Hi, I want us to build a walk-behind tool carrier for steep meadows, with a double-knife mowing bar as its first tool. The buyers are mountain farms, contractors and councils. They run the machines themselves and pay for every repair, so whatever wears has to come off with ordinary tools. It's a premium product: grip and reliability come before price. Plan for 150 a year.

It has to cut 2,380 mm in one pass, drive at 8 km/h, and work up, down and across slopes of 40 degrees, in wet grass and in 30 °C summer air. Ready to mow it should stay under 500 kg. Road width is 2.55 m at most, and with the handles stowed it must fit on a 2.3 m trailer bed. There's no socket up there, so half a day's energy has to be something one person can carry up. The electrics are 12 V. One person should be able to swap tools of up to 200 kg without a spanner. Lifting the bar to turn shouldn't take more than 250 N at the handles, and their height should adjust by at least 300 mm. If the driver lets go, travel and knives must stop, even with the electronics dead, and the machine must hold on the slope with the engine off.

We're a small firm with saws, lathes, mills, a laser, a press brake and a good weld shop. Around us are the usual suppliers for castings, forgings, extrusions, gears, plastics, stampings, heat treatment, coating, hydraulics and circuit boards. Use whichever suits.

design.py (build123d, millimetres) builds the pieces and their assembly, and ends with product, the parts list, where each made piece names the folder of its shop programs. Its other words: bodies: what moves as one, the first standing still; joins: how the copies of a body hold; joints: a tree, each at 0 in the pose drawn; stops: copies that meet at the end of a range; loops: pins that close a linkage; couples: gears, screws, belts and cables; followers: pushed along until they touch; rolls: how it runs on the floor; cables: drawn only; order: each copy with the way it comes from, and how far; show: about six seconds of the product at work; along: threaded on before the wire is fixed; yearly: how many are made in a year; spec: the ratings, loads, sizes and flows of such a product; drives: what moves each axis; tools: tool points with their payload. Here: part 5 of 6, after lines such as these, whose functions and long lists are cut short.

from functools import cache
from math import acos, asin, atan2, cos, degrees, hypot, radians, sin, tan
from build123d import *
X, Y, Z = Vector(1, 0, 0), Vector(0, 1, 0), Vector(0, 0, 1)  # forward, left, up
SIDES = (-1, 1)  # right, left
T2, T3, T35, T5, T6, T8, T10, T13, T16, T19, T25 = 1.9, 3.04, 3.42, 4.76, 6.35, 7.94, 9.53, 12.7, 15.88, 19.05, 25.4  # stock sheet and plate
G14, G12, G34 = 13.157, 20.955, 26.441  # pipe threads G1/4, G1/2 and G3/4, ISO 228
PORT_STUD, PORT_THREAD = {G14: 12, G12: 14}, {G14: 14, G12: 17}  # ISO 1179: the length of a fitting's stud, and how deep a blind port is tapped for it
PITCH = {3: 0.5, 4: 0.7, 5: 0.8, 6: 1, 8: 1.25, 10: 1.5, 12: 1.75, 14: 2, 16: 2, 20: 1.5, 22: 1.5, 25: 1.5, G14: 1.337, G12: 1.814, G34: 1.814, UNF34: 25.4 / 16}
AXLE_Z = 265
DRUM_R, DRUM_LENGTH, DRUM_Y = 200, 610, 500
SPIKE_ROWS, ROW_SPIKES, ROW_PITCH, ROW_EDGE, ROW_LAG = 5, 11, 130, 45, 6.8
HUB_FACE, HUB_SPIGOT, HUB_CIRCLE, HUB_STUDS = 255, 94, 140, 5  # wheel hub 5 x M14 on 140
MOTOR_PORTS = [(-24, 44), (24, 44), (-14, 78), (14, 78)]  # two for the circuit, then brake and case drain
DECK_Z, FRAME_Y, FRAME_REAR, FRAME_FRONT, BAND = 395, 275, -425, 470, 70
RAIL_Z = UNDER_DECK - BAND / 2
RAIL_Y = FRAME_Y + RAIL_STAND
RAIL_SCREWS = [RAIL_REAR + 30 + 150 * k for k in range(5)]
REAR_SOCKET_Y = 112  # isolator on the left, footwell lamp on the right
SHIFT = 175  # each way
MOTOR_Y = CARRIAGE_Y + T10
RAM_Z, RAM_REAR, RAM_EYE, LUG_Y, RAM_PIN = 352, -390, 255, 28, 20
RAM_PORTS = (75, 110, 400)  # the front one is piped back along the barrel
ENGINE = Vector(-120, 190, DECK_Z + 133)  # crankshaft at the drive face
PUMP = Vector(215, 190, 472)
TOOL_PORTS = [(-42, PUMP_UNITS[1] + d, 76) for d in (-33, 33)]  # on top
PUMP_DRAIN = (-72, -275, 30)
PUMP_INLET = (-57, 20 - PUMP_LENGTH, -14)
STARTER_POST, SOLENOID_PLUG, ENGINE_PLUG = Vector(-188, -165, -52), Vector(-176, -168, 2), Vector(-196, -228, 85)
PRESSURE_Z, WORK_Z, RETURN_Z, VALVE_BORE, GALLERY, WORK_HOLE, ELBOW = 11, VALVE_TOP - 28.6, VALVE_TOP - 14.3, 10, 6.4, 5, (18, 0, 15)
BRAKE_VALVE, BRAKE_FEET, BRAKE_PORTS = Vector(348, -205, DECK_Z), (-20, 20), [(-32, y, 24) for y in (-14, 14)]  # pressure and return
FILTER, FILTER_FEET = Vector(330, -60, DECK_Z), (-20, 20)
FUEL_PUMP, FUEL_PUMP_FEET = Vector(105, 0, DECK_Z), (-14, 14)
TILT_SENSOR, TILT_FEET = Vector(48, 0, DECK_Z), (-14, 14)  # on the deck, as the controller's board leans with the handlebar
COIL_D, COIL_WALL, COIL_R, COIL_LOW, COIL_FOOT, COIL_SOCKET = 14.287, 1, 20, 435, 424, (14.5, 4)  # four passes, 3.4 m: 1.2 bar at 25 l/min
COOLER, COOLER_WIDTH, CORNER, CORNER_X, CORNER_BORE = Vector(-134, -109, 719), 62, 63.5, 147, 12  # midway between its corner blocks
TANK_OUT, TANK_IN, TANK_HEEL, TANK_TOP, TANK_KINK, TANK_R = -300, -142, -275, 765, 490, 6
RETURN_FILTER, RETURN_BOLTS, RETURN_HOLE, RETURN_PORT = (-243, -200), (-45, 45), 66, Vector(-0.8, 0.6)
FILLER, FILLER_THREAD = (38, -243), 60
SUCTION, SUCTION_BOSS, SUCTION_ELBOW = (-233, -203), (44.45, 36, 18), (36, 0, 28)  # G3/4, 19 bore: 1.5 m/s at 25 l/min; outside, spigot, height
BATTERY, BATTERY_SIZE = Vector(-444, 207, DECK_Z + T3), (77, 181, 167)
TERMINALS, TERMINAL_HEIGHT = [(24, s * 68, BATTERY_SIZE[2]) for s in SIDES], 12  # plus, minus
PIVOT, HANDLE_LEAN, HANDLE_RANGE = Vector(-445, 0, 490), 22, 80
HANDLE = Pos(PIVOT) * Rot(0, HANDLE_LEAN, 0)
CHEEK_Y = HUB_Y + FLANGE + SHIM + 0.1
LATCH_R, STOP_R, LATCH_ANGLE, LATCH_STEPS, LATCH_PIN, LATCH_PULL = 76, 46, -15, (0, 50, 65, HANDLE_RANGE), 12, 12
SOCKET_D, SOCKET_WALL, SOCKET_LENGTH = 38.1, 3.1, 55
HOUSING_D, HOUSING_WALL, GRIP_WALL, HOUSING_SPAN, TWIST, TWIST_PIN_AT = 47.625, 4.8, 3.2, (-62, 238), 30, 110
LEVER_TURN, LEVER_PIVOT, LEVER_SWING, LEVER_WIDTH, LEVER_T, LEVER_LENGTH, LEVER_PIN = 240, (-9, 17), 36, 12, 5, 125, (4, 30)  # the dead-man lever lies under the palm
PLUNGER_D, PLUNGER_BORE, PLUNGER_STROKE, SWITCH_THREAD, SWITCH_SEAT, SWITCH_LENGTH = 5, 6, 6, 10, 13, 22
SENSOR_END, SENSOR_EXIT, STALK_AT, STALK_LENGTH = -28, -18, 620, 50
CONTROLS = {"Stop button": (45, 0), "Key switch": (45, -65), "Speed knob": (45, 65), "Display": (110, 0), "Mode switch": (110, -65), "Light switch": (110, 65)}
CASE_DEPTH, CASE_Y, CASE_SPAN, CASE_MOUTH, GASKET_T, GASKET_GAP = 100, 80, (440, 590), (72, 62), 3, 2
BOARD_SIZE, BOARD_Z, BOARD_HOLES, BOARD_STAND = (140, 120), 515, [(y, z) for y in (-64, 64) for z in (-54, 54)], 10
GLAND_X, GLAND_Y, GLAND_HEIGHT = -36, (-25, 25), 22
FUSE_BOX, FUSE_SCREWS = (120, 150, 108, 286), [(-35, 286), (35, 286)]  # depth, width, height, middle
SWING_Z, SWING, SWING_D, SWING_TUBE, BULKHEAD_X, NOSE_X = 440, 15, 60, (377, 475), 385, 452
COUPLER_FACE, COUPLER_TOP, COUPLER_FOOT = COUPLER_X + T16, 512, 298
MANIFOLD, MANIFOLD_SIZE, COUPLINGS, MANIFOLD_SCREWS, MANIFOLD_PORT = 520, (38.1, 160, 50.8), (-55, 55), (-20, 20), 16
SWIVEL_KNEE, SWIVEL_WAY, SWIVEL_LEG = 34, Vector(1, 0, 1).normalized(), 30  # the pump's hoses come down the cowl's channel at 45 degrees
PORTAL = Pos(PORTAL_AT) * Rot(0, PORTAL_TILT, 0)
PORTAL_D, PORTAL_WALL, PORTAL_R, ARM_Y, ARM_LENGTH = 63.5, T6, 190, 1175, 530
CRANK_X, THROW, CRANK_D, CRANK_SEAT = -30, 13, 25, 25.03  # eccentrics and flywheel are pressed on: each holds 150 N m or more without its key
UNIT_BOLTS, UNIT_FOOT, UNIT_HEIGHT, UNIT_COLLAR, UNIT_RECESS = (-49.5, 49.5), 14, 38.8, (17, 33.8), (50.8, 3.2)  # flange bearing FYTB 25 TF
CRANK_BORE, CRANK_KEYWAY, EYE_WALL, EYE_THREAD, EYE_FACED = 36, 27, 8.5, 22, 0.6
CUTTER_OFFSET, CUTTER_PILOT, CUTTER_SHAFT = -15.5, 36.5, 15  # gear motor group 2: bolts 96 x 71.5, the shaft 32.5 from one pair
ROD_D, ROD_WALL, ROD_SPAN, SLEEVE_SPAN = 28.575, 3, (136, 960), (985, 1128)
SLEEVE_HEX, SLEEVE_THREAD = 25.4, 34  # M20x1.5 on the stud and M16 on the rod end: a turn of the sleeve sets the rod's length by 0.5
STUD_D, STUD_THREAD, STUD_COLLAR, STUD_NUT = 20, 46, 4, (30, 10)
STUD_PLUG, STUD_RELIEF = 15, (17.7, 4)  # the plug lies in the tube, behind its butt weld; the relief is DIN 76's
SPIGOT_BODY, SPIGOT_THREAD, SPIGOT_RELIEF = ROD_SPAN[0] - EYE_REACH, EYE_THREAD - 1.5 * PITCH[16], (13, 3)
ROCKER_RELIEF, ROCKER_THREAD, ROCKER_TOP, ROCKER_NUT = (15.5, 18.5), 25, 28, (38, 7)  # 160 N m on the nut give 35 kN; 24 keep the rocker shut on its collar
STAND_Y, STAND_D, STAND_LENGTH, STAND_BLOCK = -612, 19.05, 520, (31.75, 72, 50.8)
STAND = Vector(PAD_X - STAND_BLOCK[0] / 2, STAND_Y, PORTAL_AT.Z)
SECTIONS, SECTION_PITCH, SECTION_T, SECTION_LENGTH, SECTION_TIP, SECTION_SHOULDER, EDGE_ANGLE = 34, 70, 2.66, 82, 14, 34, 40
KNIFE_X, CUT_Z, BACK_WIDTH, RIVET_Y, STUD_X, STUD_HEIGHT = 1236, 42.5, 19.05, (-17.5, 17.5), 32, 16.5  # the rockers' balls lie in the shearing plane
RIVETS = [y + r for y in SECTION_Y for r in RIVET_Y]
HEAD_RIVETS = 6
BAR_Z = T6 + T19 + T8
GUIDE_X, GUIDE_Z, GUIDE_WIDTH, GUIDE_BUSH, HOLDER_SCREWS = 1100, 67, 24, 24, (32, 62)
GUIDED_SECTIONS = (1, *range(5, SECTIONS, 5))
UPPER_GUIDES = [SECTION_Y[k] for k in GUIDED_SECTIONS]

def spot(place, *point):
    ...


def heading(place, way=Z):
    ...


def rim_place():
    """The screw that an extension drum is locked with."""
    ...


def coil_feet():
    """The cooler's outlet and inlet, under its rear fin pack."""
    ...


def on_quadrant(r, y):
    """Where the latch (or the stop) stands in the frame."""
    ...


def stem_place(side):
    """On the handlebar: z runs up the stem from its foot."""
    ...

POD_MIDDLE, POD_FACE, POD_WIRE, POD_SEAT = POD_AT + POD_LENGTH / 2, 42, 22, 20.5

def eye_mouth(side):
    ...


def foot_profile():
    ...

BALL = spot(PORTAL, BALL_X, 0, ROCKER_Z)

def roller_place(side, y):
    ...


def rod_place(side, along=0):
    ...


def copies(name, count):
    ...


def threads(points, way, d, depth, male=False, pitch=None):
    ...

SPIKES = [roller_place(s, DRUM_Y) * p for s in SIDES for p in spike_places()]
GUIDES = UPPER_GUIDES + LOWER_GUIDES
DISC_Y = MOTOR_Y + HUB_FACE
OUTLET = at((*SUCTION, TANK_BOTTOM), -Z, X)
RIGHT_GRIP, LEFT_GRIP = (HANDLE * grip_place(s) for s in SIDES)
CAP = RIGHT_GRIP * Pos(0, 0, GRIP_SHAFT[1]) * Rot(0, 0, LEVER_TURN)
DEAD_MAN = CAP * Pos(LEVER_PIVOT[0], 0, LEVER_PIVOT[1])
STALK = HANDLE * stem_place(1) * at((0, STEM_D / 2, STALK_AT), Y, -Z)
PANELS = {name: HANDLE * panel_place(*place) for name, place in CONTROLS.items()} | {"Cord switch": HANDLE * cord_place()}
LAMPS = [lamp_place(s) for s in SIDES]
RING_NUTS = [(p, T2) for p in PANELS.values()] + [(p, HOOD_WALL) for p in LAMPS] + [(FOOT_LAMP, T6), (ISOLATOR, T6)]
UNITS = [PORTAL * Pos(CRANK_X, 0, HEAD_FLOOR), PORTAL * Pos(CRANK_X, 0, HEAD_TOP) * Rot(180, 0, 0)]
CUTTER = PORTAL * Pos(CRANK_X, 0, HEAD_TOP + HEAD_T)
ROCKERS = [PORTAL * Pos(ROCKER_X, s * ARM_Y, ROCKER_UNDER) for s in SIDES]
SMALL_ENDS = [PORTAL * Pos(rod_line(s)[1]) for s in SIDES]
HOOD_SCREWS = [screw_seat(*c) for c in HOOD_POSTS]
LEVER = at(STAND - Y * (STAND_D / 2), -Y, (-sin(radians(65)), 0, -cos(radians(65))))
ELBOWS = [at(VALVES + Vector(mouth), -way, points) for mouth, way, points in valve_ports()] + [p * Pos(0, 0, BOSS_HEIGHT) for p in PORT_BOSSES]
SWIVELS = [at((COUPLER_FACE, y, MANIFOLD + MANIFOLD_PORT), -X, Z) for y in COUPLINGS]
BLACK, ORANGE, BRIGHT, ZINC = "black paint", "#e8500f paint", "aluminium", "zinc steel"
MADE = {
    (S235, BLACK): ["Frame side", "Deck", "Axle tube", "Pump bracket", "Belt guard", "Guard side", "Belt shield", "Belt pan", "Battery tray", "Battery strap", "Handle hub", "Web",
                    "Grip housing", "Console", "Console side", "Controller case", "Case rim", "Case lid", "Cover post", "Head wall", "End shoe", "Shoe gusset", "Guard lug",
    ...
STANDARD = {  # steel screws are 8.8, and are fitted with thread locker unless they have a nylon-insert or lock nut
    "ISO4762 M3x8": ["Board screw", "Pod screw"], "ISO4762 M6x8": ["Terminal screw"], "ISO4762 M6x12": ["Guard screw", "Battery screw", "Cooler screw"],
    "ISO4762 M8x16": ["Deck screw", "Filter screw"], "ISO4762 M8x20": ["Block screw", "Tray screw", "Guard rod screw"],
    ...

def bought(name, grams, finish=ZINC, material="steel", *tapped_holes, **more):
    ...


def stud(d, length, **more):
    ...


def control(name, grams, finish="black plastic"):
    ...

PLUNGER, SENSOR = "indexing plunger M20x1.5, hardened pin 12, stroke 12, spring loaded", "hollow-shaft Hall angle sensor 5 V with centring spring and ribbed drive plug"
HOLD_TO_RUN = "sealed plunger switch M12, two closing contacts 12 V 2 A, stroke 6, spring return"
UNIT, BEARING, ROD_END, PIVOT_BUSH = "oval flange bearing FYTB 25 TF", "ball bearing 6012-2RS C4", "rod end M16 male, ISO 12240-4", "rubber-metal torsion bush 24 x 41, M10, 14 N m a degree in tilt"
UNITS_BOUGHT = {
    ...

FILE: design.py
    "Brake valve": bought("3/2 solenoid valve 12 V 1.5 A in a line body, with 20 bar relief valve; brake port vented at rest", 750, "black plastic", "aluminium",
                          threads([(0, y, 0) for y in BRAKE_FEET], Z, 8, 13)),
    "Gallery plug": bought("screw plug G1/4 with seal, DIN 908", 15, ZINC, "steel", stud(G14, PORT_STUD[G14])),
    "Suction elbow": bought("adjustable hose elbow G3/4, 19 bore", 230, ZINC, "steel", stud(G34, 14)),
    "Hose elbow": bought("adjustable hose elbow G1/4", 45, ZINC, "steel", stud(G14, PORT_STUD[G14])),
    "Block nipple": bought("live swivel elbow 45 degrees, G1/2, 350 bar", 190, ZINC, "steel", stud(G12, PORT_STUD[G12])),
    "Quick coupling": bought("flat-face quick coupling G1/2, ISO 16028, with hose ferrule", 800, "chrome", "steel", stud(G12, PORT_STUD[G12])),
    "Pressure filter": bought("hydraulic pressure filter 10 um", 1500, "grey paint", "steel", threads([(x, 0, 0) for x in FILTER_FEET], Z, 8, 13)),
    "Fuel pump": bought("fuel pump with filter, 12 V 2 A", 400, BRIGHT, "aluminium", threads([(0, y, 0) for y in FUEL_PUMP_FEET], Z, 8, 13)),
    "Tilt sensor": bought("two-axis tilt sensor 5 V, sealed", 70, BRIGHT, "aluminium", threads([(0, y, 0) for y in TILT_FEET], Z, 8, 13)),
    "Coil fitting": bought("elbow tube fitting 9/16 inch, aluminium", 35, BRIGHT, "aluminium"), "Thumb screw": bought("knurled screw DIN 653 M6 x 10", 19, ZINC, "steel", stud(6, 10)),
    "Return filter": bought("tank-top return filter with flange seal, bypass valve, breather and temperature sender", 700, BRIGHT, "aluminium"),
    "Sight gauge": bought("oil level gauge 127", 80, "black plastic", "PA6"),
    "Gauge screw": bought("banjo bolt M12 x 30 with seals, for an oil level gauge", 30, ZINC, "steel", stud(12, 30)),
    "Fuel cap": bought("vented fuel cap M60x2", 90, BRIGHT, "aluminium", threads([(0, 0, 0)], -Z, FILLER_THREAD, 16, pitch=2)),
    "Battery": bought("lead battery 12 V 20 Ah", 6000, "light grey plastic", "PP", threads([Vector(t) + Z * TERMINAL_HEIGHT for t in TERMINALS], -Z, 6, 10)),
    "Battery fuse": bought("terminal fuse 125 A with insulating cap, M6", 45, "red plastic", "PA6", stud(6, 8)),
    "Loom fuse": bought("terminal fuse 30 A with insulating cap, M6", 30, "red plastic", "PA6", stud(6, 8)),
    "Fuse box": bought("fuse and relay box 12 V, IP 67: main, starter, stop and hold relays", 700, "black plastic", "PA6",
                       threads([(z - FUSE_BOX[3], y, 0) for y, z in FUSE_SCREWS], Z, 6, 12)),
    "Isolator": control("battery isolator switch 12 V 250 A", 120, "red plastic"), "Lamp": control("LED lamp 12 V 6 W", 70, "clear"),
    "Grip lamp": bought("LED lamp 12 V 3 W, flat, M22", 40, "clear", "PA6", stud(22, 6)),
    "Stem lamp": bought("LED lamp 12 V 3 W on a stalk, M8", 90, "black plastic", "PA6", stud(8, 5)),
    "Dead-man switch": bought(HOLD_TO_RUN, 20, "black plastic", "PA6", stud(12, SWITCH_THREAD)), "Switch plunger": bought(HOLD_TO_RUN, 5, "stainless steel", "stainless steel"),
    "Stop button": control("emergency stop button 12 V 10 A", 60, "red plastic"), "Cord switch": control("pull-cord stop switch 12 V 10 A", 35, "red plastic"),
    "Key switch": control("starter key switch 12 V 10 A", 70), "Speed knob": control("potentiometer 10 k with knob", 35),
    "Display": control("engine speed display 12 V", 50), "Selector": control("selector switch 12 V 5 A", 30),
    "Weld nut": bought("hexagon weld nut DIN 929 M10", 10, BLACK, "steel", threads([(0, 0, 0)], Z, 10, 8)),
    "Ring nut": bought("ring nut M22x1.5", 4, "black plastic", "PA6", threads([(0, 0, 0)], Z, 22, 5)),
    "Grip button": bought("sealed push button 12 mm, 5 V", 8, "dark grey plastic", "PA6", stud(12, 12, pitch=-0.75)),
    "Thumbwheel": bought("sealed potentiometer 10 k with thumbwheel, 5 V", 15, "black plastic", "PA6", stud(12, 12, pitch=-0.75)),
    "Latch body": bought(PLUNGER, 80, ZINC, "steel", stud(20, T16)), "Latch pin": bought(PLUNGER, 60, "black plastic"),
    "Twist sensor": bought(SENSOR, 90, "black plastic", "PA6", threads([(0, 0, SENSOR_END)], Z, 22, 8)), "Sensor rotor": bought(SENSOR, 15, "black plastic", "PA6"),
    "Right grip": bought("rubber hand grip 32, open", 60, "black rubber", "rubber"), "Left grip": bought("rubber hand grip 32, closed", 70, "black rubber", "rubber"),
    "Swing bush": bought("flanged bronze bush 60 x 68 x 30, with graphite plugs", 260, "bronze", "bronze"), "Handle bush": bought("flanged bronze bush 20 x 24 x 25", 40, "bronze", "bronze"),
    "Rocker bush": bought("flanged bronze bush 30 x 34 x 26", 60, "bronze", "bronze"), "Liner": bought("open plain bearing liner 31.75 x 40 x 70", 35, "grey plastic", "acetal (POM)"),
    "Hood sleeve": bought("compression limiter 6.6 x 9 x 3", 1), "Key": bought("parallel key DIN 6885 8 x 7 x 20", 8, "steel"),
    "Long key": bought("parallel key DIN 6885 8 x 7 x 36", 15, "steel"), "Circlip": bought("internal retaining clip, circlip DIN 472 95 x 3", 45, "blackened steel", "spring steel", flexible=True),
    "Rocker nut": bought("slotted lock nut DIN 981 KM5, M25x1.5, with locking insert", 28, "blackened steel", "steel", threads([(0, 0, 0)], Z, ROCKER_THREAD, ROCKER_NUT[1])),
    "Rocker shim": bought("shim ring DIN 988 30 x 42 x 0.5", 3, "steel"), "Handle shim": bought("shim ring DIN 988 20 x 28 x 0.5", 1, "steel"),
    "Wire bush": bought("rubber cable bush 4.5 x 8", 1, "black rubber", "rubber"),
    "Gland": bought("cable gland M20x1.5, IP 68, for cable 7 to 13", 10, "black plastic", "PA6", stud(20, 9)),
    "Reducing gland": bought("cable gland M20x1.5, IP 68, for cable 5 to 9", 11, "black plastic", "PA6", stud(20, 9)),
    "Gland nut": bought("lock nut M20x1.5", 3, "black plastic", "PA6", threads([(0, 0, 0)], Z, 20, 5)),
    "Grease nipple": bought("grease nipple DIN 71412 A M6", 3, ZINC, "steel", stud(6, 5.5)), "Rocker nipple": bought("grease nipple DIN 71412 A M8", 5, ZINC, "steel", stud(8, 5.5)),
    "Cross pin": bought("spring pin ISO 8752 4 x 18", 1, "blackened steel"),
    "Stand washer": bought("large washer ISO 7093 M8", 6), "Slot washer": bought("large washer ISO 7093 M10", 12),
    "Lock screw": bought("T-handle screw M10 x 22 with locking patch", 95, ZINC, "steel", stud(10, 22)),
    "Clamp lever": bought("clamping lever M10", 110, "black plastic", "steel", threads([(0, 0, 0)], Z, 10, 26, male=True)),
    "Bearing housing": bought(UNIT, 450, "grey paint", "cast iron"),
    "Bearing insert": bought(UNIT, 190, "steel", "steel", threads([(UNIT_COLLAR[0], 0, UNIT_COLLAR[1])], -X, 6, UNIT_COLLAR[0] - CRANK_D / 2)),
    "Inner ring": bought(BEARING, 170, "steel"), "Outer ring": bought(BEARING, 250, "steel"),
    "Rod end": bought(ROD_END, 170, ZINC, "steel", threads([(-26, 0, 0)], -X, 16, 40, male=True)), "Rod ball": bought(ROD_END, 50, "steel"),
    "Knife ball": bought("ball of a spherical plain bearing, ISO 12240-4 series K size 14, hardened and ground", 39, "steel", "steel"),
    "Guide bush": bought(PIVOT_BUSH, 55, "blackened steel"), "Guide pivot": bought(PIVOT_BUSH, 60, ZINC, "steel", threads([(0, 0, GUIDE_Z)], -Z, 10, 14)),
    "Knife rivet": bought("round-head rivet DIN 660 5 x 10", 2, "steel", set=True), "Head rivet": bought("round-head rivet DIN 660 5 x 16", 3, "steel", set=True),
}
pieces = {name: {"folder": name.lower().replace(" ", "_").replace("-", "_"), "material": material, "finish": finish} for (material, finish), names in MADE.items() for name in names}
pieces |= {name: {"bought": size} for size, names in STANDARD.items() for name in names} | UNITS_BOUGHT
pieces["Carrier stud"]["set"] = True
pieces["Rod stud"]["threads"] = threads([(0, 0, STUD_COLLAR + STUD_RELIEF[1])], Z, STUD_D, STUD_THREAD - STUD_RELIEF[1], male=True)
pieces["Rod spigot"]["threads"] = threads([(0, 0, SPIGOT_BODY + SPIGOT_RELIEF[1])], Z, 16, SPIGOT_THREAD - SPIGOT_RELIEF[1], male=True)
pieces["Rod sleeve"]["threads"] = threads([(0, 0, 0)], Z, STUD_D, SLEEVE_THREAD) + threads([(0, 0, SLEEVE_SPAN[1] - SLEEVE_SPAN[0])], -Z, 16, SLEEVE_THREAD)
for name, mouth in (("Rod eye", eye_mouth(-1)), ("Canted eye", eye_mouth(1))):
    pieces[name]["threads"] = threads([mouth.position], -heading(mouth), 16, EYE_THREAD)
pieces["Rocker pin"]["threads"] = threads([(0, 0, ROCKER_RELIEF[1])], Z, ROCKER_THREAD, ROCKER_TOP - ROCKER_RELIEF[1], male=True)


def named(**counts):
    """All copies of the given pieces."""
    return [c for name, count in counts.items() for c in copies(name.replace("_", " "), count)]


def share(k, **counts):
    """The copies of the given pieces that belong to side k: 0 right, 1 left."""
    return [c for name, count in counts.items() for c in copies(name.replace("_", " "), 2 * count)[k * count:(k + 1) * count]]


def joined(kind, first, *others):
    return [[first, other, kind] for other in others]


def paired(kind, firsts, seconds):
    return [[a, b, kind] for a, b in zip(firsts, seconds)]


PER_DRUM, ARMS, NAMES = SPIKE_ROWS * ROW_SPIKES, len(UPPER_GUIDES), ("right", "left")
KNIVES, ARM_NAMES = ("upper knife", "lower knife"), [f"{level} arm {k + 1}" for level in ("upper", "lower") for k in range(ARMS)]
ARM_COPIES = named(Upper_arm=ARMS, Lower_arm=ARMS)
KNIFE_PARTS = dict(Knife_back=1, Knife_section=SECTIONS, Knife_rivet=len(RIVETS) - HEAD_RIVETS, Head_rivet=HEAD_RIVETS, Carrier_stud=ARMS, Knife_head=1)
THUMB_CONTROLS = (named(Thumbwheel=1, Grip_button=2), copies("Grip button", 5)[2:])
POD_PARTS = [share(k, Switch_pod=1, Pod_screw=1) + THUMB_CONTROLS[k] for k in (0, 1)]
COOLER_TUBES = (named(Cooling_coil=1, Cooler_leg=2), copies("Cooling coil", 3)[1:], named(Cooler_tube=4))  # in the rear, front and top fin pack
EYES, CRANK_HUBS = ("Rod eye-1", "Canted eye-1"), named(Eccentric=2, Flywheel=1)
POSTS = named(Short_post=2, Front_post=2, Long_post=2, Nose_post=1)

bodies = {
    "frame": ["Deck-1"],
    "carriage": named(Slide_block=4, Liner=4, Liner_screw=4, Carriage_plate=2, Axle_tube=1, Carriage_lug=2, Block_screw=16, Wheel_motor=2, Motor_screw=8)
    + ["Ram pin-2", "End washer-6", "End screw-6"],
    "ram barrel": ["Ram barrel-1"],
    "ram rod": ["Ram rod-1"],
    **{f"{name} roller": share(k, Wheel_hub=1, Drum=1, Hub_disc=1, Wheel_nut=HUB_STUDS, Spike=PER_DRUM, Spike_tip=PER_DRUM, Spike_washer=PER_DRUM, Spike_screw=PER_DRUM,
                              Rim_screw=1)
       for k, name in enumerate(NAMES)},
    "engine shaft": ["Engine shaft-1", "Pulley-1", "End washer-1", "End screw-1"],
    "pump shaft": ["Pump shaft-1", "Pulley-2", "End washer-2", "End screw-2"],
    "handlebar": named(Handle_hub=1, Handle_bush=2, Quadrant=1, Right_stem=1, Left_stem=1, Stem_socket=1, Stem_lamp=1, Web=1, Grip_housing=1, Grip_bush=2, Twist_sensor=1, Sensor_screw=1, Left_grip=1,
                       Console=1, Console_side=2, Stop_button=1, Key_switch=1, Speed_knob=1, Display=1, Selector=2, Cord_switch=1, Ring_nut=len(PANELS), Standoff=4,
                       Controller_board=1, Board_screw=4, Controller_case=2, Case_rim=1, Case_gasket=1, Case_lid=1, Case_screw=4, Grip_lamp=1,
                       Gland=3, Reducing_gland=1, Gland_nut=4, Fuse_box=1, Fuse_box_screw=2, Cover_post=4, Cover=1, Cover_screw=4)
    + POD_PARTS[1],
    "latch": ["Latch pin-1"],
    "twist grip": named(Grip_shaft=1, Twist_pin=1, Sensor_rotor=1, Right_grip=1, Grip_cap=1, Wire_bush=1, Lever_pin=1) + POD_PARTS[0] + ["Dead-man switch-1"],
    "dead-man lever": ["Dead-man lever-1"],
    "switch plunger": ["Switch plunger-1"],
    "tool": named(Swing_shaft=1, Coupler_plate=1, Coupler_cheek=2, Hook_bar=1, Stop_peg=2, Coupling_block=1, Coupling_block_screw=2, Block_nipple=2, Quick_coupling=2,
                  Lock_screw=2, Lock_sleeve=2, Portal=1, Head_cheek=2, Head_floor=1, Head_wall=2, Rocker_boss=2, End_shoe=2, Guard_lug=2, Stand_pad=1, Bearing_housing=2, Bearing_screw=4,
                  Head_plate=1, Head_screw=4, Cutter_motor=1, Cutter_screw=4, Rocker_bush=4, Bar_back=1, Skid_screw=4, Shoe_screw=4, Shoe_nut=4, Guide_holder=2 * ARMS,
                  Holder_screw=4 * ARMS, Guide_bush=2 * ARMS, Right_skid=1, Left_skid=1, Skid_block=2, Right_guard=1, Left_guard=1, Guard_rod_screw=2, Stand_clamp=1, Stand_screw=2,
                  Guide_horn=2, Cheek_screw=4, Centring_ring=2, Head_dowel=2, Jack_bolt=ARMS, Jack_nut=ARMS, Swing_washer=1, Shoe_gusset=4, Clamp_screw=2 * ARMS)
    + ["End screw-8"],
    "crank": named(Crankshaft=1, Key=1, Long_key=1, Eccentric=2, Flywheel=1, Inner_ring=2, Bearing_insert=2, Collar_screw=2, Cutter_shaft=1),
    **{f"{name} rod": share(k, Outer_ring=1, Circlip=1, Push_rod=1, Rod_spigot=1, Rod_stud=1, Stud_nut=1, Lock_nut=1, Rod_sleeve=1, Rod_end=1) + [EYES[k]] for k, name in enumerate(NAMES)},
    **{f"{name} rocker": share(k, Rocker=1, Rocker_pin=1, Rocker_nut=1, Rocker_shim=1, Nose_pin=1, Cross_pin=1, Rod_ball=1, Rocker_nipple=1, Low_spacer=1, Rod_bolt=1, Rod_bolt_nut=1)
       + [f"End washer-{k + 3}", f"End screw-{k + 3}"] for k, name in enumerate(NAMES)},
    **{f"{name} ball": share(k, Knife_ball=1) for k, name in enumerate(NAMES)},
    **{name: [arm, f"Guide pivot-{k + 1}", f"Arm screw-{k + 1}"] for k, (name, arm) in enumerate(zip(ARM_NAMES, ARM_COPIES))},
    **{name: share(k, **KNIFE_PARTS) + share(k, Grease_nipple=1) for k, name in enumerate(KNIVES)},
    "stand": named(Stand_rod=1, Stand_foot=1, Stand_washer=1, Stand_cap_screw=1),
    "stand clamp": ["Clamp lever-1"],
}

# Steel is MAG welded with fillet seams; tanks, drums, the console and the controller's case are TIG welded. The seams on the portal's tube and shoes are dressed at their toes, and the push rods' butt welds are ground flush.
joins = [
    ["Frame side-1", "Frame side-2", "weld"], *joined("weld", "Deck-1", *named(Frame_side=2, Ram_lug=2, Handle_cheek=2, Spar=1, Bulkhead=1, Nose_plate=1, Belt_pan=1, Belt_shield=1)),
    ["Belt guard-1", "Guard side-1", "weld"],
    *paired("weld", named(Frame_side=2), named(Ram_lug=2)), ["Frame side-1", "Spar-1", "weld"], *joined("weld", "Pump bracket-1", *named(Weld_nut=2)),
    *paired("press", ["Belt guard-1"] * 2 + ["Battery tray-1"] * 2, named(Clinch_nut=4)),
    *joined("weld", "Swing tube-1", "Bulkhead-1", "Nose plate-1"), *joined("press", "Swing tube-1", *named(Swing_bush=2)),
    *joined("weld", "Axle tube-1", *named(Carriage_plate=2, Carriage_lug=2)), *paired("weld", named(Drum=2), named(Hub_disc=2)),
    *paired("press", named(Spike=2 * PER_DRUM), named(Spike_tip=2 * PER_DRUM)),
    *[j for fin, tubes in zip(named(Cooler_fin=3), COOLER_TUBES) for j in joined("braze", fin, "Cooler wall-1", *tubes)],
    # A ring of filler lies in each socket of the corners
    *[j for corner, tubes in zip(named(Cooler_corner=2), COOLER_TUBES) for j in joined("braze", corner, "Cooler wall-1", *tubes, *COOLER_TUBES[2])],
    *paired("crimp", named(Cooler_leg=2), named(Coil_fitting=2)),  # each fitting bites the tube with a cutting ring under its union nut
    *joined("weld", "Oil tank shell-1", "Oil tank back-1", "Oil tank end-1", "Tank wall-1", "Filter ring-1", "Oil tank floor-1"),
    *joined("weld", "Oil tank floor-1", "Oil tank back-1", "Oil tank end-1", "Tank wall-1", "Suction boss-1", "Tank cradle-1"),
    *joined("weld", "Fuel tank shell-1", "Fuel tank back-1", "Fuel tank end-1", "Tank wall-2", "Filler neck-1", "Fuel tank floor-1"),
    *joined("weld", "Fuel tank floor-1", "Fuel tank back-1", "Fuel tank end-1", "Tank wall-2", "Tank cradle-1"), ["Port boss-3", "Pick-up-1", "weld"],
    *joined("weld", "Oil tank back-1", "Oil tank end-1", "Tank wall-1"), *joined("weld", "Fuel tank back-1", "Fuel tank end-1", "Tank wall-2"),
    *joined("weld", "Oil tank end-1", *named(Gauge_boss=2)), *joined("weld", "Fuel tank end-1", *named(Port_boss=3)),
    *joined("weld", "Handle hub-1", "Quadrant-1", "Right stem-1", "Stem socket-1"), ["Stem socket-1", "Left stem-1", "weld"], *joined("press", "Handle hub-1", *named(Handle_bush=2)),
    *joined("weld", "Web-1", "Right stem-1", "Left stem-1", "Console-1", *named(Cover_post=4, Controller_case=2)), *joined("press", "Web-1", *named(Standoff=4)),
    *joined("weld", "Case rim-1", *named(Controller_case=2)), [*named(Controller_case=2), "weld"], ["Grip cap-1", "Lever pin-1", "press"],
    *joined("weld", "Console-1", *named(Console_side=2)), ["Right stem-1", "Grip housing-1", "weld"], *joined("press", "Grip housing-1", *named(Grip_bush=2)),
    *joined("press", "Grip shaft-1", "Twist pin-1", "Sensor rotor-1", "Right grip-1", "Grip cap-1", "Wire bush-1"), ["Left stem-1", "Left grip-1", "press"],
    *joined("weld", "Coupler plate-1", "Swing shaft-1", *named(Coupler_cheek=2, Stop_peg=2)), *joined("weld", "Hook bar-1", *named(Coupler_cheek=2)),
    *paired("weld", named(Coupler_cheek=2), named(Guide_horn=2)), *paired("press", named(Head_cheek=2), named(Head_dowel=2)),
    *joined("weld", "Portal-1", *named(Head_cheek=2, Rocker_boss=2, End_shoe=2, Guard_lug=2, Stand_pad=1)),
    *[j for k in (0, 1) for j in joined("weld", f"End shoe-{k + 1}", *share(k, Shoe_gusset=2))],
    *[j for cheek in named(Head_cheek=2) for j in joined("weld", cheek, *named(Head_floor=1, Head_wall=2))],
    *paired("press", named(Eccentric=2), named(Inner_ring=2)), *paired("press", EYES, named(Outer_ring=2)),
    *joined("press", "Crankshaft-1", *CRANK_HUBS), *paired("snap", EYES, named(Circlip=2)),
    *[j for k in (0, 1) for j in joined("weld", f"Push rod-{k + 1}", *share(k, Rod_spigot=1, Rod_stud=1)) + joined("press", f"Rocker boss-{k + 1}", *share(k, Rocker_bush=2))],
    *paired("press", named(Rocker=2), named(Rocker_pin=2)), *paired("press", named(Rocker=2), named(Nose_pin=2)), *paired("press", named(Rocker=2), named(Cross_pin=2)),
    *paired("clamp", named(Guide_holder=2 * ARMS), named(Guide_bush=2 * ARMS)),
    *[j for k in (0, 1) for j in joined("stake", f"Knife back-{k + 1}", *share(k, Knife_rivet=KNIFE_PARTS["Knife_rivet"]))
      + joined("stake", f"Knife head-{k + 1}", *share(k, Head_rivet=HEAD_RIVETS))],
    *paired("stake", [f"Knife section-{k * SECTIONS + n + 1}" for k in (0, 1) for n in GUIDED_SECTIONS], named(Carrier_stud=2 * ARMS)),
    *paired("weld", named(Right_skid=1, Left_skid=1), named(Skid_block=2)), *paired("weld", named(Right_skid=1, Left_skid=1), ("Right guard-1", "Left guard-1")), ["Stand rod-1", "Stand foot-1", "weld"],
]

CRANK_AXIS, DOWN_ARMS = heading(PORTAL), heading(PORTAL, X)
BALLS = [BALL + Y * (s * ARM_Y) for s in SIDES]


def hinge(name, on, moves, where, axis, **more):
    return {"name": name, "type": "hinge", "on": on, "moves": moves, "at": where, "axis": axis, **more}


def slide(name, on, moves, where, axis, **more):
    return hinge(name, on, moves, where, axis, **more) | {"type": "slide"}


STAND_DROP = STAND.Z - STAND_BLOCK[2] / 2 + foot_profile()[0][1]  # until the foot is on the floor
joints = [
    slide("axle shift", "frame", "carriage", (0, -RAIL_Y, RAIL_Z), X, range=[-SHIFT, SHIFT]),
    hinge("ram pivot", "frame", "ram barrel", (RAM_REAR, 0, RAM_Z), Y),
    slide("ram", "ram barrel", "ram rod", (0, 0, RAM_Z), X),
    *[hinge(f"{name} roller", "carriage", f"{name} roller", (0, s * DISC_Y, AXLE_Z), Y) for name, s in zip(NAMES, SIDES)],
    hinge("engine", "frame", "engine shaft", ENGINE, Y),
    hinge("pumps", "frame", "pump shaft", PUMP, Y),
    slide("latch", "frame", "latch", on_quadrant(LATCH_R, -CHEEK_Y), -Y, range=[0, LATCH_PULL], holds_by="hand"),  # the plunger's own spring drives it home
    hinge("handlebar", "frame", "handlebar", PIVOT, Y, range=[-HANDLE_RANGE, 0], after={"latch": LATCH_PULL}, holds_by=["Latch pin-1", "Quadrant-1"]),
    hinge("twist grip", "handlebar", "twist grip", RIGHT_GRIP.position, heading(RIGHT_GRIP), range=[-TWIST, TWIST], holds_by="hand"),  # its sensor's spring centres it
    hinge("dead-man lever", "twist grip", "dead-man lever", DEAD_MAN.position, heading(CAP, Y), range=[0, LEVER_SWING], holds_by="hand"),  # its switch's spring lifts it
    slide("switch plunger", "twist grip", "switch plunger", CAP.position, heading(CAP), range=[-PLUNGER_STROKE, 0]),
    hinge("tool swing", "frame", "tool", (SWING_TUBE[0], 0, SWING_Z), X, range=[-SWING, SWING], holds_by="load"),
    hinge("cutter", "tool", "crank", UNITS[0].position, CRANK_AXIS),
    *[hinge(f"{name} big end", "crank", f"{name} rod", rod_place(s).position, CRANK_AXIS) for name, s in zip(NAMES, SIDES)],
    *[hinge(f"{name} rocker", "tool", f"{name} rocker", p.position, CRANK_AXIS) for name, p in zip(NAMES, ROCKERS)],
    *[slide(f"{name} ball", f"{name} rocker", f"{name} ball", ball, DOWN_ARMS) for name, ball in zip(NAMES, BALLS)],
    *[hinge(name, "tool", name, (GUIDE_X, y, BAR_Z), Z) for name, y in zip(ARM_NAMES, GUIDES)],  # nothing slides: the rubber of each bush twists
    *[hinge(name, ARM_NAMES[k * ARMS], name, (KNIFE_X + STUD_X, GUIDES[k * ARMS], CUT_Z), Z) for k, name in enumerate(KNIVES)],
    {"name": "stand clamp", "type": "screw", "on": "tool", "moves": "stand clamp", "at": LEVER.position, "axis": -Y, "pitch": PITCH[10], "range": [0, 60]},
    slide("stand", "tool", "stand", STAND, Z, range=[-STAND_DROP, 0], after={"stand clamp": 60}, holds_by=["Clamp lever-1", "Stand rod-1"]),
]
loops = [
    {"between": ["ram rod", "carriage"], "at": (RAM_EYE, 0, RAM_Z), "axis": Y},
    *[{"between": [f"{name} rod", f"{name} rocker"], "at": p.position, "axis": CRANK_AXIS} for name, p in zip(NAMES, SMALL_ENDS)],
    *[{"between": [knife, f"{name} ball"], "type": "slot", "at": ball, "axis": CRANK_AXIS, "along": Z} for knife, name, ball in zip(KNIVES, NAMES, BALLS)],
    *[{"between": [name, KNIVES[k // ARMS]], "at": (KNIFE_X + STUD_X, y, CUT_Z), "axis": Z} for k, (name, y) in enumerate(zip(ARM_NAMES, GUIDES)) if k % ARMS],
]
stops = [{"joint": joint, "at": end, "between": pair} for joint, ends, pair in [
    ("axle shift", (-SHIFT, SHIFT), ["Ram rod-1", "Ram barrel-1"]), ("latch", (0, LATCH_PULL), ["Latch pin-1", "Latch body-1"]),
    ("handlebar", (-HANDLE_RANGE, 0), ["Quadrant-1", "Handle stop-1"]), ("twist grip", (-TWIST, TWIST), ["Twist pin-1", "Grip housing-1"]),
    ("tool swing", (SWING,), ["Stop peg-1", "Deck-1"]), ("tool swing", (-SWING,), ["Stop peg-2", "Deck-1"]),
    ("dead-man lever", (0, LEVER_SWING), ["Dead-man lever-1", "Grip cap-1"]), ("stand", (0,), ["Stand foot-1", "Stand clamp-1"])] for end in ends]


def step(names, way=None, travel=40, **more):
    return {"put": [names] if isinstance(names, str) else list(names), **({"from": way, "travel": travel} if way is not None else {}), **more}


def both(name, count, way, travel=40):
    """The right copies from that way, the left ones from the opposite way."""
    return [step(share(k, **{name: count}), way * -s, travel) for k, s in enumerate(SIDES)]


def group(name, steps, way, travel):
    return [{"group": name, "steps": steps}, step("@" + name, way, travel)]


def end_steps(n, way):
    return [step(f"End washer-{n}", way, 10), step(f"End screw-{n}", way, 26)]


def roller_steps(k):
    s, steps = SIDES[k], [step(f"Drum-{k + 1}"), step(f"Hub disc-{k + 1}", Y * SIDES[k], DRUM_LENGTH)]
    for n in range(k * PER_DRUM, (k + 1) * PER_DRUM):
        out = heading(SPIKES[n])
        steps += [step(f"Spike-{n + 1}", out, 10), step(f"Spike tip-{n + 1}", out, 15), step(f"Spike washer-{n + 1}", -out, 10), step(f"Spike screw-{n + 1}", -out, 36)]
    steps.append(step(f"Rim screw-{k + 1}", heading(roller_place(s, DRUM_Y) * rim_place())))
    return [*group(f"{NAMES[k]} roller", steps, Y * s, 150), step(share(k, Wheel_nut=HUB_STUDS), Y * s)]


def tank_steps(name, wall, way, bosses, top, *inside):
    """The bosses, and what is welded to them, go on the end before it closes the tank."""
    return [step(f"{name} shell-1"), step(f"{name} floor-1", -Z), step(f"{name} back-1", Y), step(wall, -way), step(top, Z),
            *group(f"{name.lower()} end", [step(f"{name} end-1"), step(bosses, way), *[step(piece, -way) for piece in inside]], way, 140)]


def knife_steps(k):
    out = Z * -SIDES[k]
    return [step(share(k, Knife_back=1)), step(share(k, Knife_section=SECTIONS), -out), step(share(k, Knife_head=1), out), step(share(k, Grease_nipple=1), Y * -SIDES[k], 10),
            step(share(k, Knife_rivet=KNIFE_PARTS["Knife_rivet"], Head_rivet=HEAD_RIVETS), out), step(share(k, Carrier_stud=ARMS), out)]


def rod_steps(k):
    out = heading(rod_place(SIDES[k]), X)
    return [*group(f"{NAMES[k]} rod end", [step(share(k, Rod_end=1, Rod_ball=1)), step(share(k, Lock_nut=1), -out), step(share(k, Rod_sleeve=1), -out)], out, 40)[:1],
            *group(f"{NAMES[k]} push rod", [step(share(k, Push_rod=1)), step(share(k, Rod_spigot=1), -out), step(share(k, Rod_stud=1), out),
                                            step(share(k, Stud_nut=1), out), step(f"@{NAMES[k]} rod end", out)], out, 60)]


def rocker_steps(k):
    return [*group(f"{NAMES[k]} rocker", [step(share(k, Rocker=1)), step(share(k, Nose_pin=1), DOWN_ARMS), step(share(k, Cross_pin=1), CRANK_AXIS),
                                          step(share(k, Rocker_pin=1), -CRANK_AXIS), step(share(k, Rocker_nut=1), CRANK_AXIS, 12), step(share(k, Rocker_nipple=1), CRANK_AXIS, 10),
                                          step(share(k, Knife_ball=1), DOWN_ARMS)], CRANK_AXIS, 110),
            step(share(k, Rocker_shim=1), -CRANK_AXIS, 10), *end_steps(k + 3, -CRANK_AXIS)]


FRONT, UP_STEM, RIGHT_WAY, PANEL_WAY = heading(HANDLE, X), heading(HANDLE), heading(RIGHT_GRIP), heading(PANELS["Display"])
HANDLE_STEPS = [
    step("Handle hub-1"), step("Quadrant-1", -Y), step(["Right stem-1", "Stem socket-1"], UP_STEM), step("Left stem-1", heading(HANDLE * stem_place(1)), SOCKET_LENGTH + 5),
    step("Web-1", UP_STEM), step("Controller case-1", -FRONT), step("Controller case-2", -FRONT), step("Case rim-1", -FRONT), step("Grip housing-1", UP_STEM),
    step(named(Cover_post=4), FRONT), *group("console", [step("Console-1"), *both("Console_side", 1, -Y)], -FRONT, 200), *both("Handle_bush", 1, -Y),
    step(named(Standoff=4), FRONT), step("Stem lamp-1", heading(STALK), 10),
    step("Grip bush-1", -RIGHT_WAY), step("Grip bush-2", RIGHT_WAY), step("Grip shaft-1", RIGHT_WAY, 320), step("Wire bush-1", heading(RIGHT_GRIP, X)),
    step("Twist pin-1", heading(RIGHT_GRIP, -X)),
    step(["Twist sensor-1", "Sensor rotor-1"], -RIGHT_WAY, 20), step("Sensor screw-1", heading(RIGHT_GRIP, -X)), step("Grip lamp-1", -RIGHT_WAY, 10),
    *[s for k, (grip, rubber) in enumerate(((RIGHT_GRIP, "Right grip-1"), (LEFT_GRIP, "Left grip-1"))) for s in (
        step(share(k, Switch_pod=1), heading(grip), 200), step(share(k, Pod_screw=1), heading(grip, -X)), step(THUMB_CONTROLS[k][1:], heading(grip, X)),
        step(THUMB_CONTROLS[k][0], heading(grip, X)), step(rubber, heading(grip), 130))],
    *group("grip cap", [step("Grip cap-1"), step(["Dead-man switch-1", "Switch plunger-1"], -RIGHT_WAY), step("Dead-man lever-1", RIGHT_WAY), step("Lever pin-1", heading(CAP, Y))],
           RIGHT_WAY, 45),
    step("Cord switch-1", -FRONT), step(f"Ring nut-{len(PANELS)}", FRONT, 32),
    step(named(Stop_button=1, Key_switch=1, Speed_knob=1, Display=1, Selector=2), PANEL_WAY, 50),
    step(named(Ring_nut=len(CONTROLS)), path=[PANEL_WAY * -46, heading(PANELS["Display"], X) * 160]),
    step(["Gland-1", "Gland-2"], -UP_STEM, 12), step(["Gland-3", "Reducing gland-1"], UP_STEM, 10),
    step(["Gland nut-1", "Gland nut-2"], path=[UP_STEM * 30, FRONT * -90]), step(["Gland nut-3", "Gland nut-4"], path=[UP_STEM * -30, FRONT * -90]),
    step("Controller board-1", -FRONT, 100), step(named(Board_screw=4), -FRONT),
    step("Case gasket-1", -FRONT), step("Case lid-1", -FRONT), step(named(Case_screw=4), -FRONT, 12),
    step("Fuse box-1", -FRONT), step(named(Fuse_box_screw=2), FRONT), step("Cover-1", FRONT), step(named(Cover_screw=4), FRONT)]
CRANK_STEPS = [
    step("Crankshaft-1"), step(named(Key=1, Long_key=1), Y),
    *[s for k, side in enumerate(SIDES) for s in group(f"{NAMES[k]} big end", [
        step(EYES[k]), step(share(k, Outer_ring=1, Inner_ring=1), CRANK_AXIS), step(share(k, Circlip=1), CRANK_AXIS), step(share(k, Eccentric=1), CRANK_AXIS)], CRANK_AXIS * side, 100)],
    step("Flywheel-1", CRANK_AXIS, 80)]

BAR_STEPS = [
    step("Bar back-1"), step(named(Guide_holder=2 * ARMS), -Z), step(named(Holder_screw=4 * ARMS), Z), step(named(Guide_bush=2 * ARMS, Guide_pivot=2 * ARMS), Z),
    step(named(Jack_nut=ARMS), Z), step(named(Jack_bolt=ARMS), Z, 45),
    step(named(Lower_arm=ARMS), Z), step(named(Arm_screw=2 * ARMS)[ARMS:], Z)]
TOOL_STEPS = [
    step("Portal-1"), step(named(Head_cheek=2), -DOWN_ARMS, 80), step("Head floor-1", CRANK_AXIS, 170), step(named(Head_wall=2), CRANK_AXIS, 160),
    step(named(Rocker_boss=2), CRANK_AXIS, 110), step(named(End_shoe=2), DOWN_ARMS), step(named(Shoe_gusset=4), X + Z * 0.5), step(named(Guard_lug=2), X), step("Stand pad-1", -X),
    step(named(Head_dowel=2), CRANK_AXIS), *both("Cheek_screw", 2, -Y), step("Centring ring-1", CRANK_AXIS, 160),
    step(["Rocker bush-1", "Rocker bush-3"], -CRANK_AXIS), step(["Rocker bush-2", "Rocker bush-4"], CRANK_AXIS),
    *group("cutter bar", BAR_STEPS, Z, 20), step(named(Shoe_screw=4), Z), step(named(Shoe_nut=4), -Z),
    *[s for k, guard in enumerate(("Right guard-1", "Left guard-1")) for s in (
        {"group": f"{NAMES[k]} skid", "steps": [step(named(Right_skid=1, Left_skid=1)[k]), step(share(k, Skid_block=1), Z), step(guard, Z)]},
        step(f"@{NAMES[k]} skid", path=[Z * -50, X * 650]))],
    step(named(Skid_screw=4), Z), *both("Guard_rod_screw", 1, Y), *rocker_steps(0), *rocker_steps(1),
    *group("lower knife", knife_steps(1), Z, 70), *group("upper knife", knife_steps(0), Z, 70), step(named(Upper_arm=ARMS), Z), step(named(Arm_screw=ARMS), Z),
    step(named(Clamp_screw=2 * ARMS), Y, 26),
    step(["Bearing housing-1", "Bearing insert-1"], CRANK_AXIS, 160), step(["Bearing screw-1", "Bearing screw-2"], CRANK_AXIS),
    *group("crank", CRANK_STEPS, CRANK_AXIS, 160),
    *group("head plate", [step("Head plate-1"), step("Centring ring-2", -CRANK_AXIS), step(["Bearing housing-2", "Bearing insert-2"], -CRANK_AXIS),
                          step(["Bearing screw-3", "Bearing screw-4"], -CRANK_AXIS)], CRANK_AXIS, 50),
    step(named(Head_screw=4), CRANK_AXIS), step(named(Collar_screw=2), DOWN_ARMS, 85), step(["Cutter motor-1", "Cutter shaft-1"], CRANK_AXIS, 50), step(named(Cutter_screw=4), CRANK_AXIS),
    *rod_steps(0), *rod_steps(1), step(named(Low_spacer=2), -DOWN_ARMS, 60), step(named(Rod_bolt=2), CRANK_AXIS, 75), step(named(Rod_bolt_nut=2), -CRANK_AXIS, 11),
    *group("stand", [step("Stand rod-1"), step("Stand foot-1", -Z), step("Stand clamp-1", Z, STAND_LENGTH), step("Stand washer-1", Z), step("Stand cap screw-1", Z),
                     step("Clamp lever-1", -Y)], -X, 40), step(named(Stand_screw=2), -X, 45)]
order = [
    {"group": "cooler", "steps": [
        step("Cooler fin-3"), step(COOLER_TUBES[2], X, 260), step("Cooler corner-1", -X), step("Cooler corner-2", X), step(named(Cooler_fin=2), -Z),
        step(COOLER_TUBES[0] + COOLER_TUBES[1], -Z, 260), step("Cooler wall-1", Y), step(named(Coil_fitting=2), -Z)]},
    step("Frame side-1"), step("Frame side-2", Y), step("Deck-1", Z), step(named(Ram_lug=2, Spar=1, Belt_pan=1), -Z, 80),
    step(named(Handle_cheek=2, Bulkhead=1, Nose_plate=1, Belt_shield=1), Z),
    step("Swing tube-1", X, 130), step("Swing bush-1", -X), step("Swing bush-2", X),
    *group("coupler", [step("Coupler plate-1"), step("Swing shaft-1", X, 130), step(named(Stop_peg=2), -X), *both("Coupler_cheek", 1, -Y), step("Hook bar-1", Y, 250),
                       step(named(Guide_horn=2), Z)], X, 130),
    step("Swing washer-1", -X, 10), step("End screw-8", -X, 26),
    step("Tilt sensor-1", Z),  # the engine's blower housing overhangs it
    step(["Engine-1", "Engine shaft-1"], Z), step(named(Engine_screw=4), -Z), step("Heat shield-1", Z, 90), step(named(Shield_screw=2), Z), step("Loom fuse-1", -X, 12),
    step("Pump rest-1", Z),
    *group("pumps", [step(["Pumps-1", "Pump shaft-1"]), *group("pump bracket", [step("Pump bracket-1"), step(named(Weld_nut=2), Z)], Y, 70),
                     step(named(Pump_screw=2), Y)], Z, 60),
    step(named(Slot_washer=3), -Z), step(named(Bracket_screw=2, Rest_screw=1), -Z),
    step(named(Pulley=2), Y), step(named(End_washer=2), Y), step(named(End_screw=2), Y),
    step("Belt-1", in_place="wound"),  # it is laid on with the pumps slid back in their slots
    *group("belt guard", [step("Belt guard-1"), step("Guard side-1", Y), step(named(Clinch_nut=2), Z)], Y, 70), step(named(Guard_screw=2), -Z),
    *group("valve block", [step("Valve block-1"), step(named(Unloading_valve=1, Valve=2), Z), step(["Gallery plug-2", "Gallery plug-3"], Y),
                           step("Gallery plug-1", -Y), step("Hose elbow-1", -Y), step(copies("Hose elbow", 4)[1:], X)], Z, 60),
    step(named(Pressure_filter=1, Brake_valve=1, Fuel_pump=1), Z), step("@cooler", -Y), step(named(Cooler_screw=4), -Y),
    *group("tanks", [step("Tank cradle-1"),
                     *group("oil tank", [*tank_steps("Oil tank", "Tank wall-1", -X, named(Gauge_boss=2), "Filter ring-1"), step("Suction boss-1", -Z)], Z, 40),
                     *group("fuel tank", tank_steps("Fuel tank", "Tank wall-2", X, named(Port_boss=3), "Filler neck-1", "Pick-up-1"), Z, 40),
                     step(copies("Hose elbow", 7)[4:], X)], Z, 400)[:1], step("@tanks", path=[Z * 15, Y * -200]),
    step(POSTS, Z), step(named(Deck_screw=17), -Z), step(named(Chaff_screen=2), Z, 350), step(named(Thumb_screw=2), Z),
    step(named(Cradle_screw=4), Z), step(named(Deck_nut=4), -Z, 16), step("Suction elbow-1", -Z),
    step("Sight gauge-1", -X), step(named(Gauge_screw=2), -X), step("Return filter-1", Z, 165), step(named(Filter_screw=2), Z), step("Fuel cap-1", Z),
    *both("Rail_shim", len(RAIL_SCREWS), -Y), *both("Rail_support", 1, -Y), *both("Rail", 1, -Y), *both("Rail_screw", len(RAIL_SCREWS), Y, 50),
    *[s for k in range(4) for s in group(f"slide block {k + 1}", [step(f"Slide block-{k + 1}"), step(f"Liner-{k + 1}", X, 75), step(f"Liner screw-{k + 1}", Z)], X, 480)],
    step(["Ram barrel-1", "Ram rod-1"], -Z, 80), step("Ram pin-1", Y, 90), *end_steps(5, -Y),
    step("Isolator-1", -X, 50), step("Lamp-3", -X), step([f"Ring nut-{len(RING_NUTS) - 1}", f"Ring nut-{len(RING_NUTS)}"], X, 45),
    *group("carriage", [step("Axle tube-1"), *both("Carriage_plate", 1, -Y), step(named(Carriage_lug=2), X)], -Z, 120),
    *both("Block_screw", 8, -Y), step("Ram pin-2", Y, 90), *end_steps(6, -Y),
    *[step(share(k, Wheel_motor=1, Wheel_hub=1), Y * s) for k, s in enumerate(SIDES)], *both("Motor_screw", 4, Y),
    *group("handlebar", HANDLE_STEPS, -X, 200), step(named(Handle_shim=2), -X, 70), step("Handle pin-1", Y, 180), *end_steps(7, -Y), step("Handle stop-1", -Y), step(["Latch body-1", "Latch pin-1"], -Y),
    *group("battery tray", [step("Battery tray-1"), step(["Clinch nut-3", "Clinch nut-4"], -Z)], Z, 40), step(named(Tray_screw=2), Z),
    step(["Deck nut-5", "Deck nut-6"], path=[Z * -13, X * 40, Z * -80]),
    step("Battery-1", Z), step(["Battery fuse-1", "Terminal screw-1"], Z), step("Battery strap-1", path=[Z * 26, X * -80]), step(named(Battery_screw=2), Z),
    *group("coupling block", [step("Coupling block-1"), step(named(Quick_coupling=2), Z)], X, 50), step(named(Coupling_block_screw=2), X, 55), step(named(Block_nipple=2), -X, 32),
    step("Cowl-1", Z),
    *[s for k, shell in enumerate(("Right shell-1", "Left shell-1")) for s in (
        {"group": f"{NAMES[k]} shell", "steps": [step(shell), step(f"Lamp-{k + 1}", heading(LAMPS[k])),
                                                 step(f"Ring nut-{len(PANELS) + k + 1}", -heading(LAMPS[k]), 25)]},
        step(f"@{NAMES[k]} shell", path=[Z * 290] if k else [Z * 5, Y * -34, X * 28, Z * 270]))],
    *[step(f"Hood {part}-{k + 1}", heading(seat), 14) for k, seat in enumerate(HOOD_SCREWS) for part in ("sleeve", "screw")],
    *roller_steps(0), *roller_steps(1),
    {"group": "tool", "steps": TOOL_STEPS}, step("@tool", path=[Z * 25, X * 150]), *both("Lock_sleeve", 1, -Y), *both("Lock_screw", 1, -Y),
]


def on(body, place, *points):
    """Points (x, y, z) or (x, y, z, direction) of a cable, given in that place."""
    return [(body, spot(place, *p[:3]), heading(place, Vector(p[3])) if len(p) > 3 else None) for p in points]


def fixed(*points):
    return on("frame", Pos(), *points)


def sliding(*points):
    return on("carriage", Pos(), *points)


def on_handle(*points):
    return on("handlebar", HANDLE, *points)


def from_elbow(k):
    return on("frame", ELBOWS[k], (*ELBOW, X))


def backward(points):
    return [(body, p, way and -way) for body, p, way in points[::-1]]


def cable(d, *legs, finish="black rubber"):
    """Where no direction is given, the cable heads from the point before to the one after."""
    points = [p for leg in legs for p in leg]
    between = lambda k: (points[k + 1][1] - points[k][1]).normalized() + (points[k][1] - points[k - 1][1]).normalized()
    return {"d": d, "finish": finish, "through": [[body, p, (way or between(k)).normalized()] for k, (body, p, way) in enumerate(points)]}


def motor_port(side, rise, z):
    return sliding((-118, side * (MOTOR_Y + z), AXLE_Z + rise, X))


def travel_hose(side, y, lane, loop, rise):
    """From a pump, down through the deck and back to a loop that follows the axle."""
    return cable(16, fixed((PUMP.X - 83, side * y, PUMP.Z - 40, -Z), (58, side * y, 328, -X), (-190, side * lane, 322, -X)),
                 sliding((loop[0], side * 265, loop[1], Y * side)), motor_port(side, rise, MOTOR_PORTS[0][1]))


def drain_hose(side):
    return backward([*fixed((-200, side * 52, 310, -X)), *sliding((-362, side * 258, 280, Y * side)), *motor_port(side, *MOTOR_PORTS[3])])


def over_ram(x):
    """From left to right between the ram and the deck, where the carriage's lugs never come."""
    return fixed((x - 22, 47, 345), (x - 6, 29, 378), (x, 0, 384, -Y), (x + 6, -29, 378), (x + 22, -47, 345))


def brake_hose(side):
    return [*fixed((-190, side * 82, 320, -X)), *sliding((-335, side * 262, 251, Y * side)), *motor_port(side, -14, MOTOR_PORTS[2][1])]


def tool_hose(side, *arch):
    top = (COUPLER_FACE + MANIFOLD_SIZE[0] / 2, side * COUPLINGS[1], MANIFOLD + MANIFOLD_SIZE[2] + 210, Z)
    return cable(20, on("tool", Pos(), top, *arch, (*(spot(CUTTER, CUTTER_OFFSET, side * 82, 52) + Z * 75), -Z)))


def to_board(y, low):
    """Through a gland of the controller's case, to the plug at that y."""
    s, through, wall = -1 if low else 1, GLAND_Y[y > 0], CASE_SPAN[not low]
    return on_handle((GLAND_X, through, wall + s * GLAND_HEIGHT, Z * -s), (GLAND_X, through, wall - s * 9, Z * -s), (PLUG_X, y, BOARD_Z + s * 44, X - Z * (1.5 * s)))


TRUNK_X, TRUNK_Z, TRUNK_Y, LOOM_LANE, PLUG_X = PUMP.X, 618, (100, 0, -65), -66, T35 / 2 - BOARD_STAND - 14
# Hose tees and loom splices are bought fittings, drawn only as the points where lines meet
RETURN_TEE, DRAIN_TEE, COOLER_TEE = (100, -96, 414, (-3, -1, 0)), (20, -50, 325, X), (coil_feet()[0][0], COOLER.Y - COIL_R, COIL_FOOT - 11, -X)
BRAKE_TEE, VALVE_TEE = (-50, -64, 322, -X), (215, -18, 402, (-2, -1, 0))
SPLICES = [(-345, -35, 432, (2, -0.5, -1)), (-270, LOOM_LANE, 362, X), (100, -72, 545, (0.5, -0.3, 1)), *[(TRUNK_X, y, TRUNK_Z, Y) for y in TRUNK_Y[::-1]]]
ENGINE_SPLICE = (-345, -3, 495, (1, -0.2, 3))
GRIP_SPLICE, CONSOLE_SPLICE = ((GLAND_X, GLAND_Y[1], z, Z) for z in (CASE_SPAN[1] + GLAND_HEIGHT, 680))
SENSOR_SPLICE, POD_SPLICE, LAMP_SPLICE = (0, 0, HOUSING_SPAN[0] + SENSOR_EXIT), (POD_FACE - 12, 0, POD_MIDDLE), (-38, 138, 655, Y + Z * 2)
hoses = [
    *[travel_hose(s, *way) for s in SIDES for way in ((135, 135, (-280, 292), 24), (105, 108, (-305, 250), -24))],
    cable(8, fixed((*(BRAKE_VALVE - Z * 14), -Z), (290, -160, 335), (170, -68, 322, -X), BRAKE_TEE)),  # brakes
    cable(8, fixed(BRAKE_TEE), brake_hose(-1)), cable(8, fixed(BRAKE_TEE), backward(over_ram(-120)), brake_hose(1)),
    *[cable(10, from_elbow(2 + k), fixed((310, 92 + 38 * k, 362, -X), (200, 62 + 16 * k, 358, -X), (-200, 62 + 14 * k, 350, -X), (RAM_REAR + z + 30, 62 + 14 * k, 322), (RAM_REAR + z, 22, RAM_Z - 38, -Y)))
      for k, z in enumerate(RAM_PORTS[1::-1])],
    # To the tool: 470 long and bent to 70 at the least, they arch through the cowl and have room for the swing and the pump's slide
    *[cable(16, fixed((*(PUMP + Vector(port)), Z), (173, s * 28, 620, Z), (202, s * 24, 690, X + Z), (272, s * 24, 719, X), (342, s * 32, 686, X - Z * 1.2)),
            on("tool", swivel, (*(Z * SWIVEL_KNEE + SWIVEL_WAY * SWIVEL_LEG), -SWIVEL_WAY))) for s, port, swivel in zip(SIDES, TOOL_PORTS, SWIVELS)],
    tool_hose(-1, (640, -62, 960, X), (752, -74, 830, -Z)), tool_hose(1, (608, 64, 862, X)),
    cable(28, on("frame", OUTLET * Pos(0, 0, SUCTION_BOSS[2]), (*SUCTION_ELBOW, X)),
          fixed((68, -171, 349, X), (158, -234, 412, Z - Y), (*(PUMP + Vector(PUMP_INLET) + (Y - Z).normalized() * 30), Z - Y))),  # suction
    cable(10, fixed((PUMP.X + 52, -280, 458, X), (315, -232, 472, Y), (312, -110, 520, Y), (FILTER.X - 20, FILTER.Y, DECK_Z + 86, -Z))),  # charge pump to filter
    cable(8, fixed((FILTER.X + 20, FILTER.Y, DECK_Z + 86, Z), (345, -95, 512, -Y), (PUMP.X + 56, -135, 500, -X))),  # filter to the piston pumps
    cable(8, fixed((PUMP.X + 52, -239, 458, X), (*(BRAKE_VALVE + Vector(BRAKE_PORTS[0])), X))),  # one gear pump releases the brakes, at 20 bar
    cable(8, fixed((*(BRAKE_VALVE + Vector(BRAKE_PORTS[1])), -X), (286, -150, 402, Y), (280, -60, 402, Y), (250, -8, 402, -X), VALVE_TEE)),
    # The other gear pump feeds the valve block. Its oil returns through the open unloading valve, which closes only while the axle shifts
    cable(8, fixed((PUMP.X + 52, -198, 458, X), (335, -170, 480), (373, -120, 430), (373, -60, 402, Y), (360, -10, 402, Y)), backward(from_elbow(1))),
    cable(10, from_elbow(0), fixed((250, 3, 402, (-2, -1, 0)), VALVE_TEE)), cable(12, fixed(VALVE_TEE, (150, -66, 402, (-2, -1, 0)), RETURN_TEE)),
    cable(10, fixed((*(PUMP + Vector(PUMP_DRAIN)), -X), (102, -90, 460, -Z), (*RETURN_TEE[:3], -Z))),
    cable(8, drain_hose(-1), fixed(DRAIN_TEE)), cable(8, drain_hose(1), fixed((-110, 52, 312, X)), over_ram(-45), fixed(DRAIN_TEE)),
    cable(8, fixed(DRAIN_TEE, (55, -57, 334), (90, -70, 388, (1, -1.5, 4)), (*RETURN_TEE[:3], (0, -2, 1)))),
    # All that returns goes through the cooler; cold oil opens a 1.5 bar check valve in the tee, and passes beside it
    cable(16, fixed(RETURN_TEE, (56, coil_feet()[1][1], COIL_FOOT - 11, -X), (coil_feet()[1][0] + 24, coil_feet()[1][1], COIL_FOOT - 11, -X))),
    cable(16, fixed((coil_feet()[0][0], coil_feet()[0][1] - 24, COIL_FOOT - 11, -Y), (*COOLER_TEE[:3], -Y)), finish=ZINC),
    cable(16, fixed(RETURN_TEE, (54, *COOLER_TEE[1:]), COOLER_TEE)),
    cable(16, fixed(COOLER_TEE, (-316, *COOLER_TEE[1:]), (-338, -134, 440, Z), (-330, -152, 600, Z), (-330, -152, 752, Z), (*(Vector(*RETURN_FILTER, TANK_TOP + T10 + 24) + RETURN_PORT * 52), -RETURN_PORT)), finish=ZINC),
    cable(8, from_elbow(4), backward(from_elbow(5)), finish="clear"),  # fuel level
    cable(8, from_elbow(6), fixed((106, -105, 452), (84, -50, 455), (FUEL_PUMP.X - 13, FUEL_PUMP.Y - 13, 455, X + Y))),
    cable(8, fixed((FUEL_PUMP.X, FUEL_PUMP.Y, DECK_Z + 127, Z), (98, 0, 590), (ENGINE.X + 166, -35, 620, -X))),
]
# Supply: the battery (12 V, 20 Ah) and the engine's generator (16 A) feed the starter (100 A, 16 mm2) through the 125 A terminal fuse and the 250 A isolator; the
#   engine block is the return.
# Rail 12 V, 20 A: from the 30 A fuse on the starter's terminal through the supply loom (4 mm2) to the fuse box, where the key switch holds the main relay. Key, stop
#   button and cord switch have a cable of their own from that box.
# Rail 12 V stop, 18 A: from the main relay through the stop relay, whose coil runs through the stop button and the cord switch. It feeds the ignition, the
#   fuel pump (2 A), the controller and the hold relay, so either switch stops the engine, centres the pumps and lets the spring brakes close.
# Rail 12 V run, 9 A: from the hold relay, whose coil runs through one contact of the dead-man switch and through no electronics. It alone feeds the solenoids, so
#   the released lever centres the pumps and closes the brakes even if the processor hangs, a MOSFET is shorted or a return wire touches the frame.
# Rail 5 V, 0.1 A: from the controller's regulator, for its processor, the twist and tilt sensors, the thumbwheel and the speed knob.
# Outputs, each a low-side MOSFET with a freewheel diode, through the valve loom: six pump solenoids (1.2 A, one of each pair at a time; they set both wheel
#   motors and the cutter motor), two axle shift valves (1.5 A, one at a time), the unloading valve and the brake valve (1.5 A each), and the lamps (2 A
#   together; the two on the handlebar through the grip cables).
# Inputs: twist sensor, thumbwheel, reverse and range buttons, and the dead-man switch's second contact (right grip cable); two shift buttons and the tool button
#   (left grip cable); speed knob, mode and light switches (console loom); oil temperature and tilt (valve loom); none yet for the axle's position. On the board: the supply's voltage, and a shunt under each
#   pump's pair of MOSFETs, by which the processor regulates the solenoids' current.
# Engine loom, from the fuse box: to the plug of the engine's control unit go ignition (the stop rail, 5 A), the governor's set point (0 to 5 V from the controller's
#   buffer) and its ground, and engine speed comes back for controller and display; a branch takes the starter relay's output (10 A) to the starter's solenoid.
wires = [
    cable(9, fixed((BATTERY.X + 37, BATTERY.Y - 68, 588, X), (-348, 132, 510, -Z), (-336, 122, 392, -Z), (FRAME_REAR + 45, REAR_SOCKET_Y + 5, RAIL_Z - 2, -X)), finish="red plastic"),
    cable(9, fixed((FRAME_REAR + 45, REAR_SOCKET_Y - 5, RAIL_Z + 3, X), (-331, 108, 400, Z), (-338, 102, 446, Z - Y * 0.5), (-332, 74, 472), (ENGINE.X - 184, 55, 476, X)), finish="red plastic"),
    cable(9, fixed((BATTERY.X + 32, BATTERY.Y + 68, 571, X), (-320, 215, 500), (ENGINE.X - 108, 168, 440, X))),
    # Supply loom; like the valve loom it passes behind the hinge, where it slackens as the handlebar comes down
    cable(12, fixed((*(ENGINE + STARTER_POST - X * 20), -X), (-385, 18, 445), (PIVOT.X, 14, PIVOT.Z - 54, -X)), on_handle((-54, 14, 20, Z), (-45, 14, FUSE_BOX[3] - FUSE_BOX[2] / 2, Z))),
    # Engine loom
    cable(8, on_handle((-45, 0, FUSE_BOX[3] - FUSE_BOX[2] / 2, -Z), (-54, 0, 20, -Z)), fixed((PIVOT.X, 0, PIVOT.Z - 54, X), (-385, 0, 447), ENGINE_SPLICE)),
    cable(8, fixed(ENGINE_SPLICE, (-346, -28, 580), (*(ENGINE + ENGINE_PLUG), X))), cable(4, fixed(ENGINE_SPLICE, (*(ENGINE + SOLENOID_PLUG), X))),
    cable(12, on_handle((GLAND_X, GLAND_Y[1], FUSE_BOX[3] + FUSE_BOX[2] / 2, Z)), to_board(27, True)),
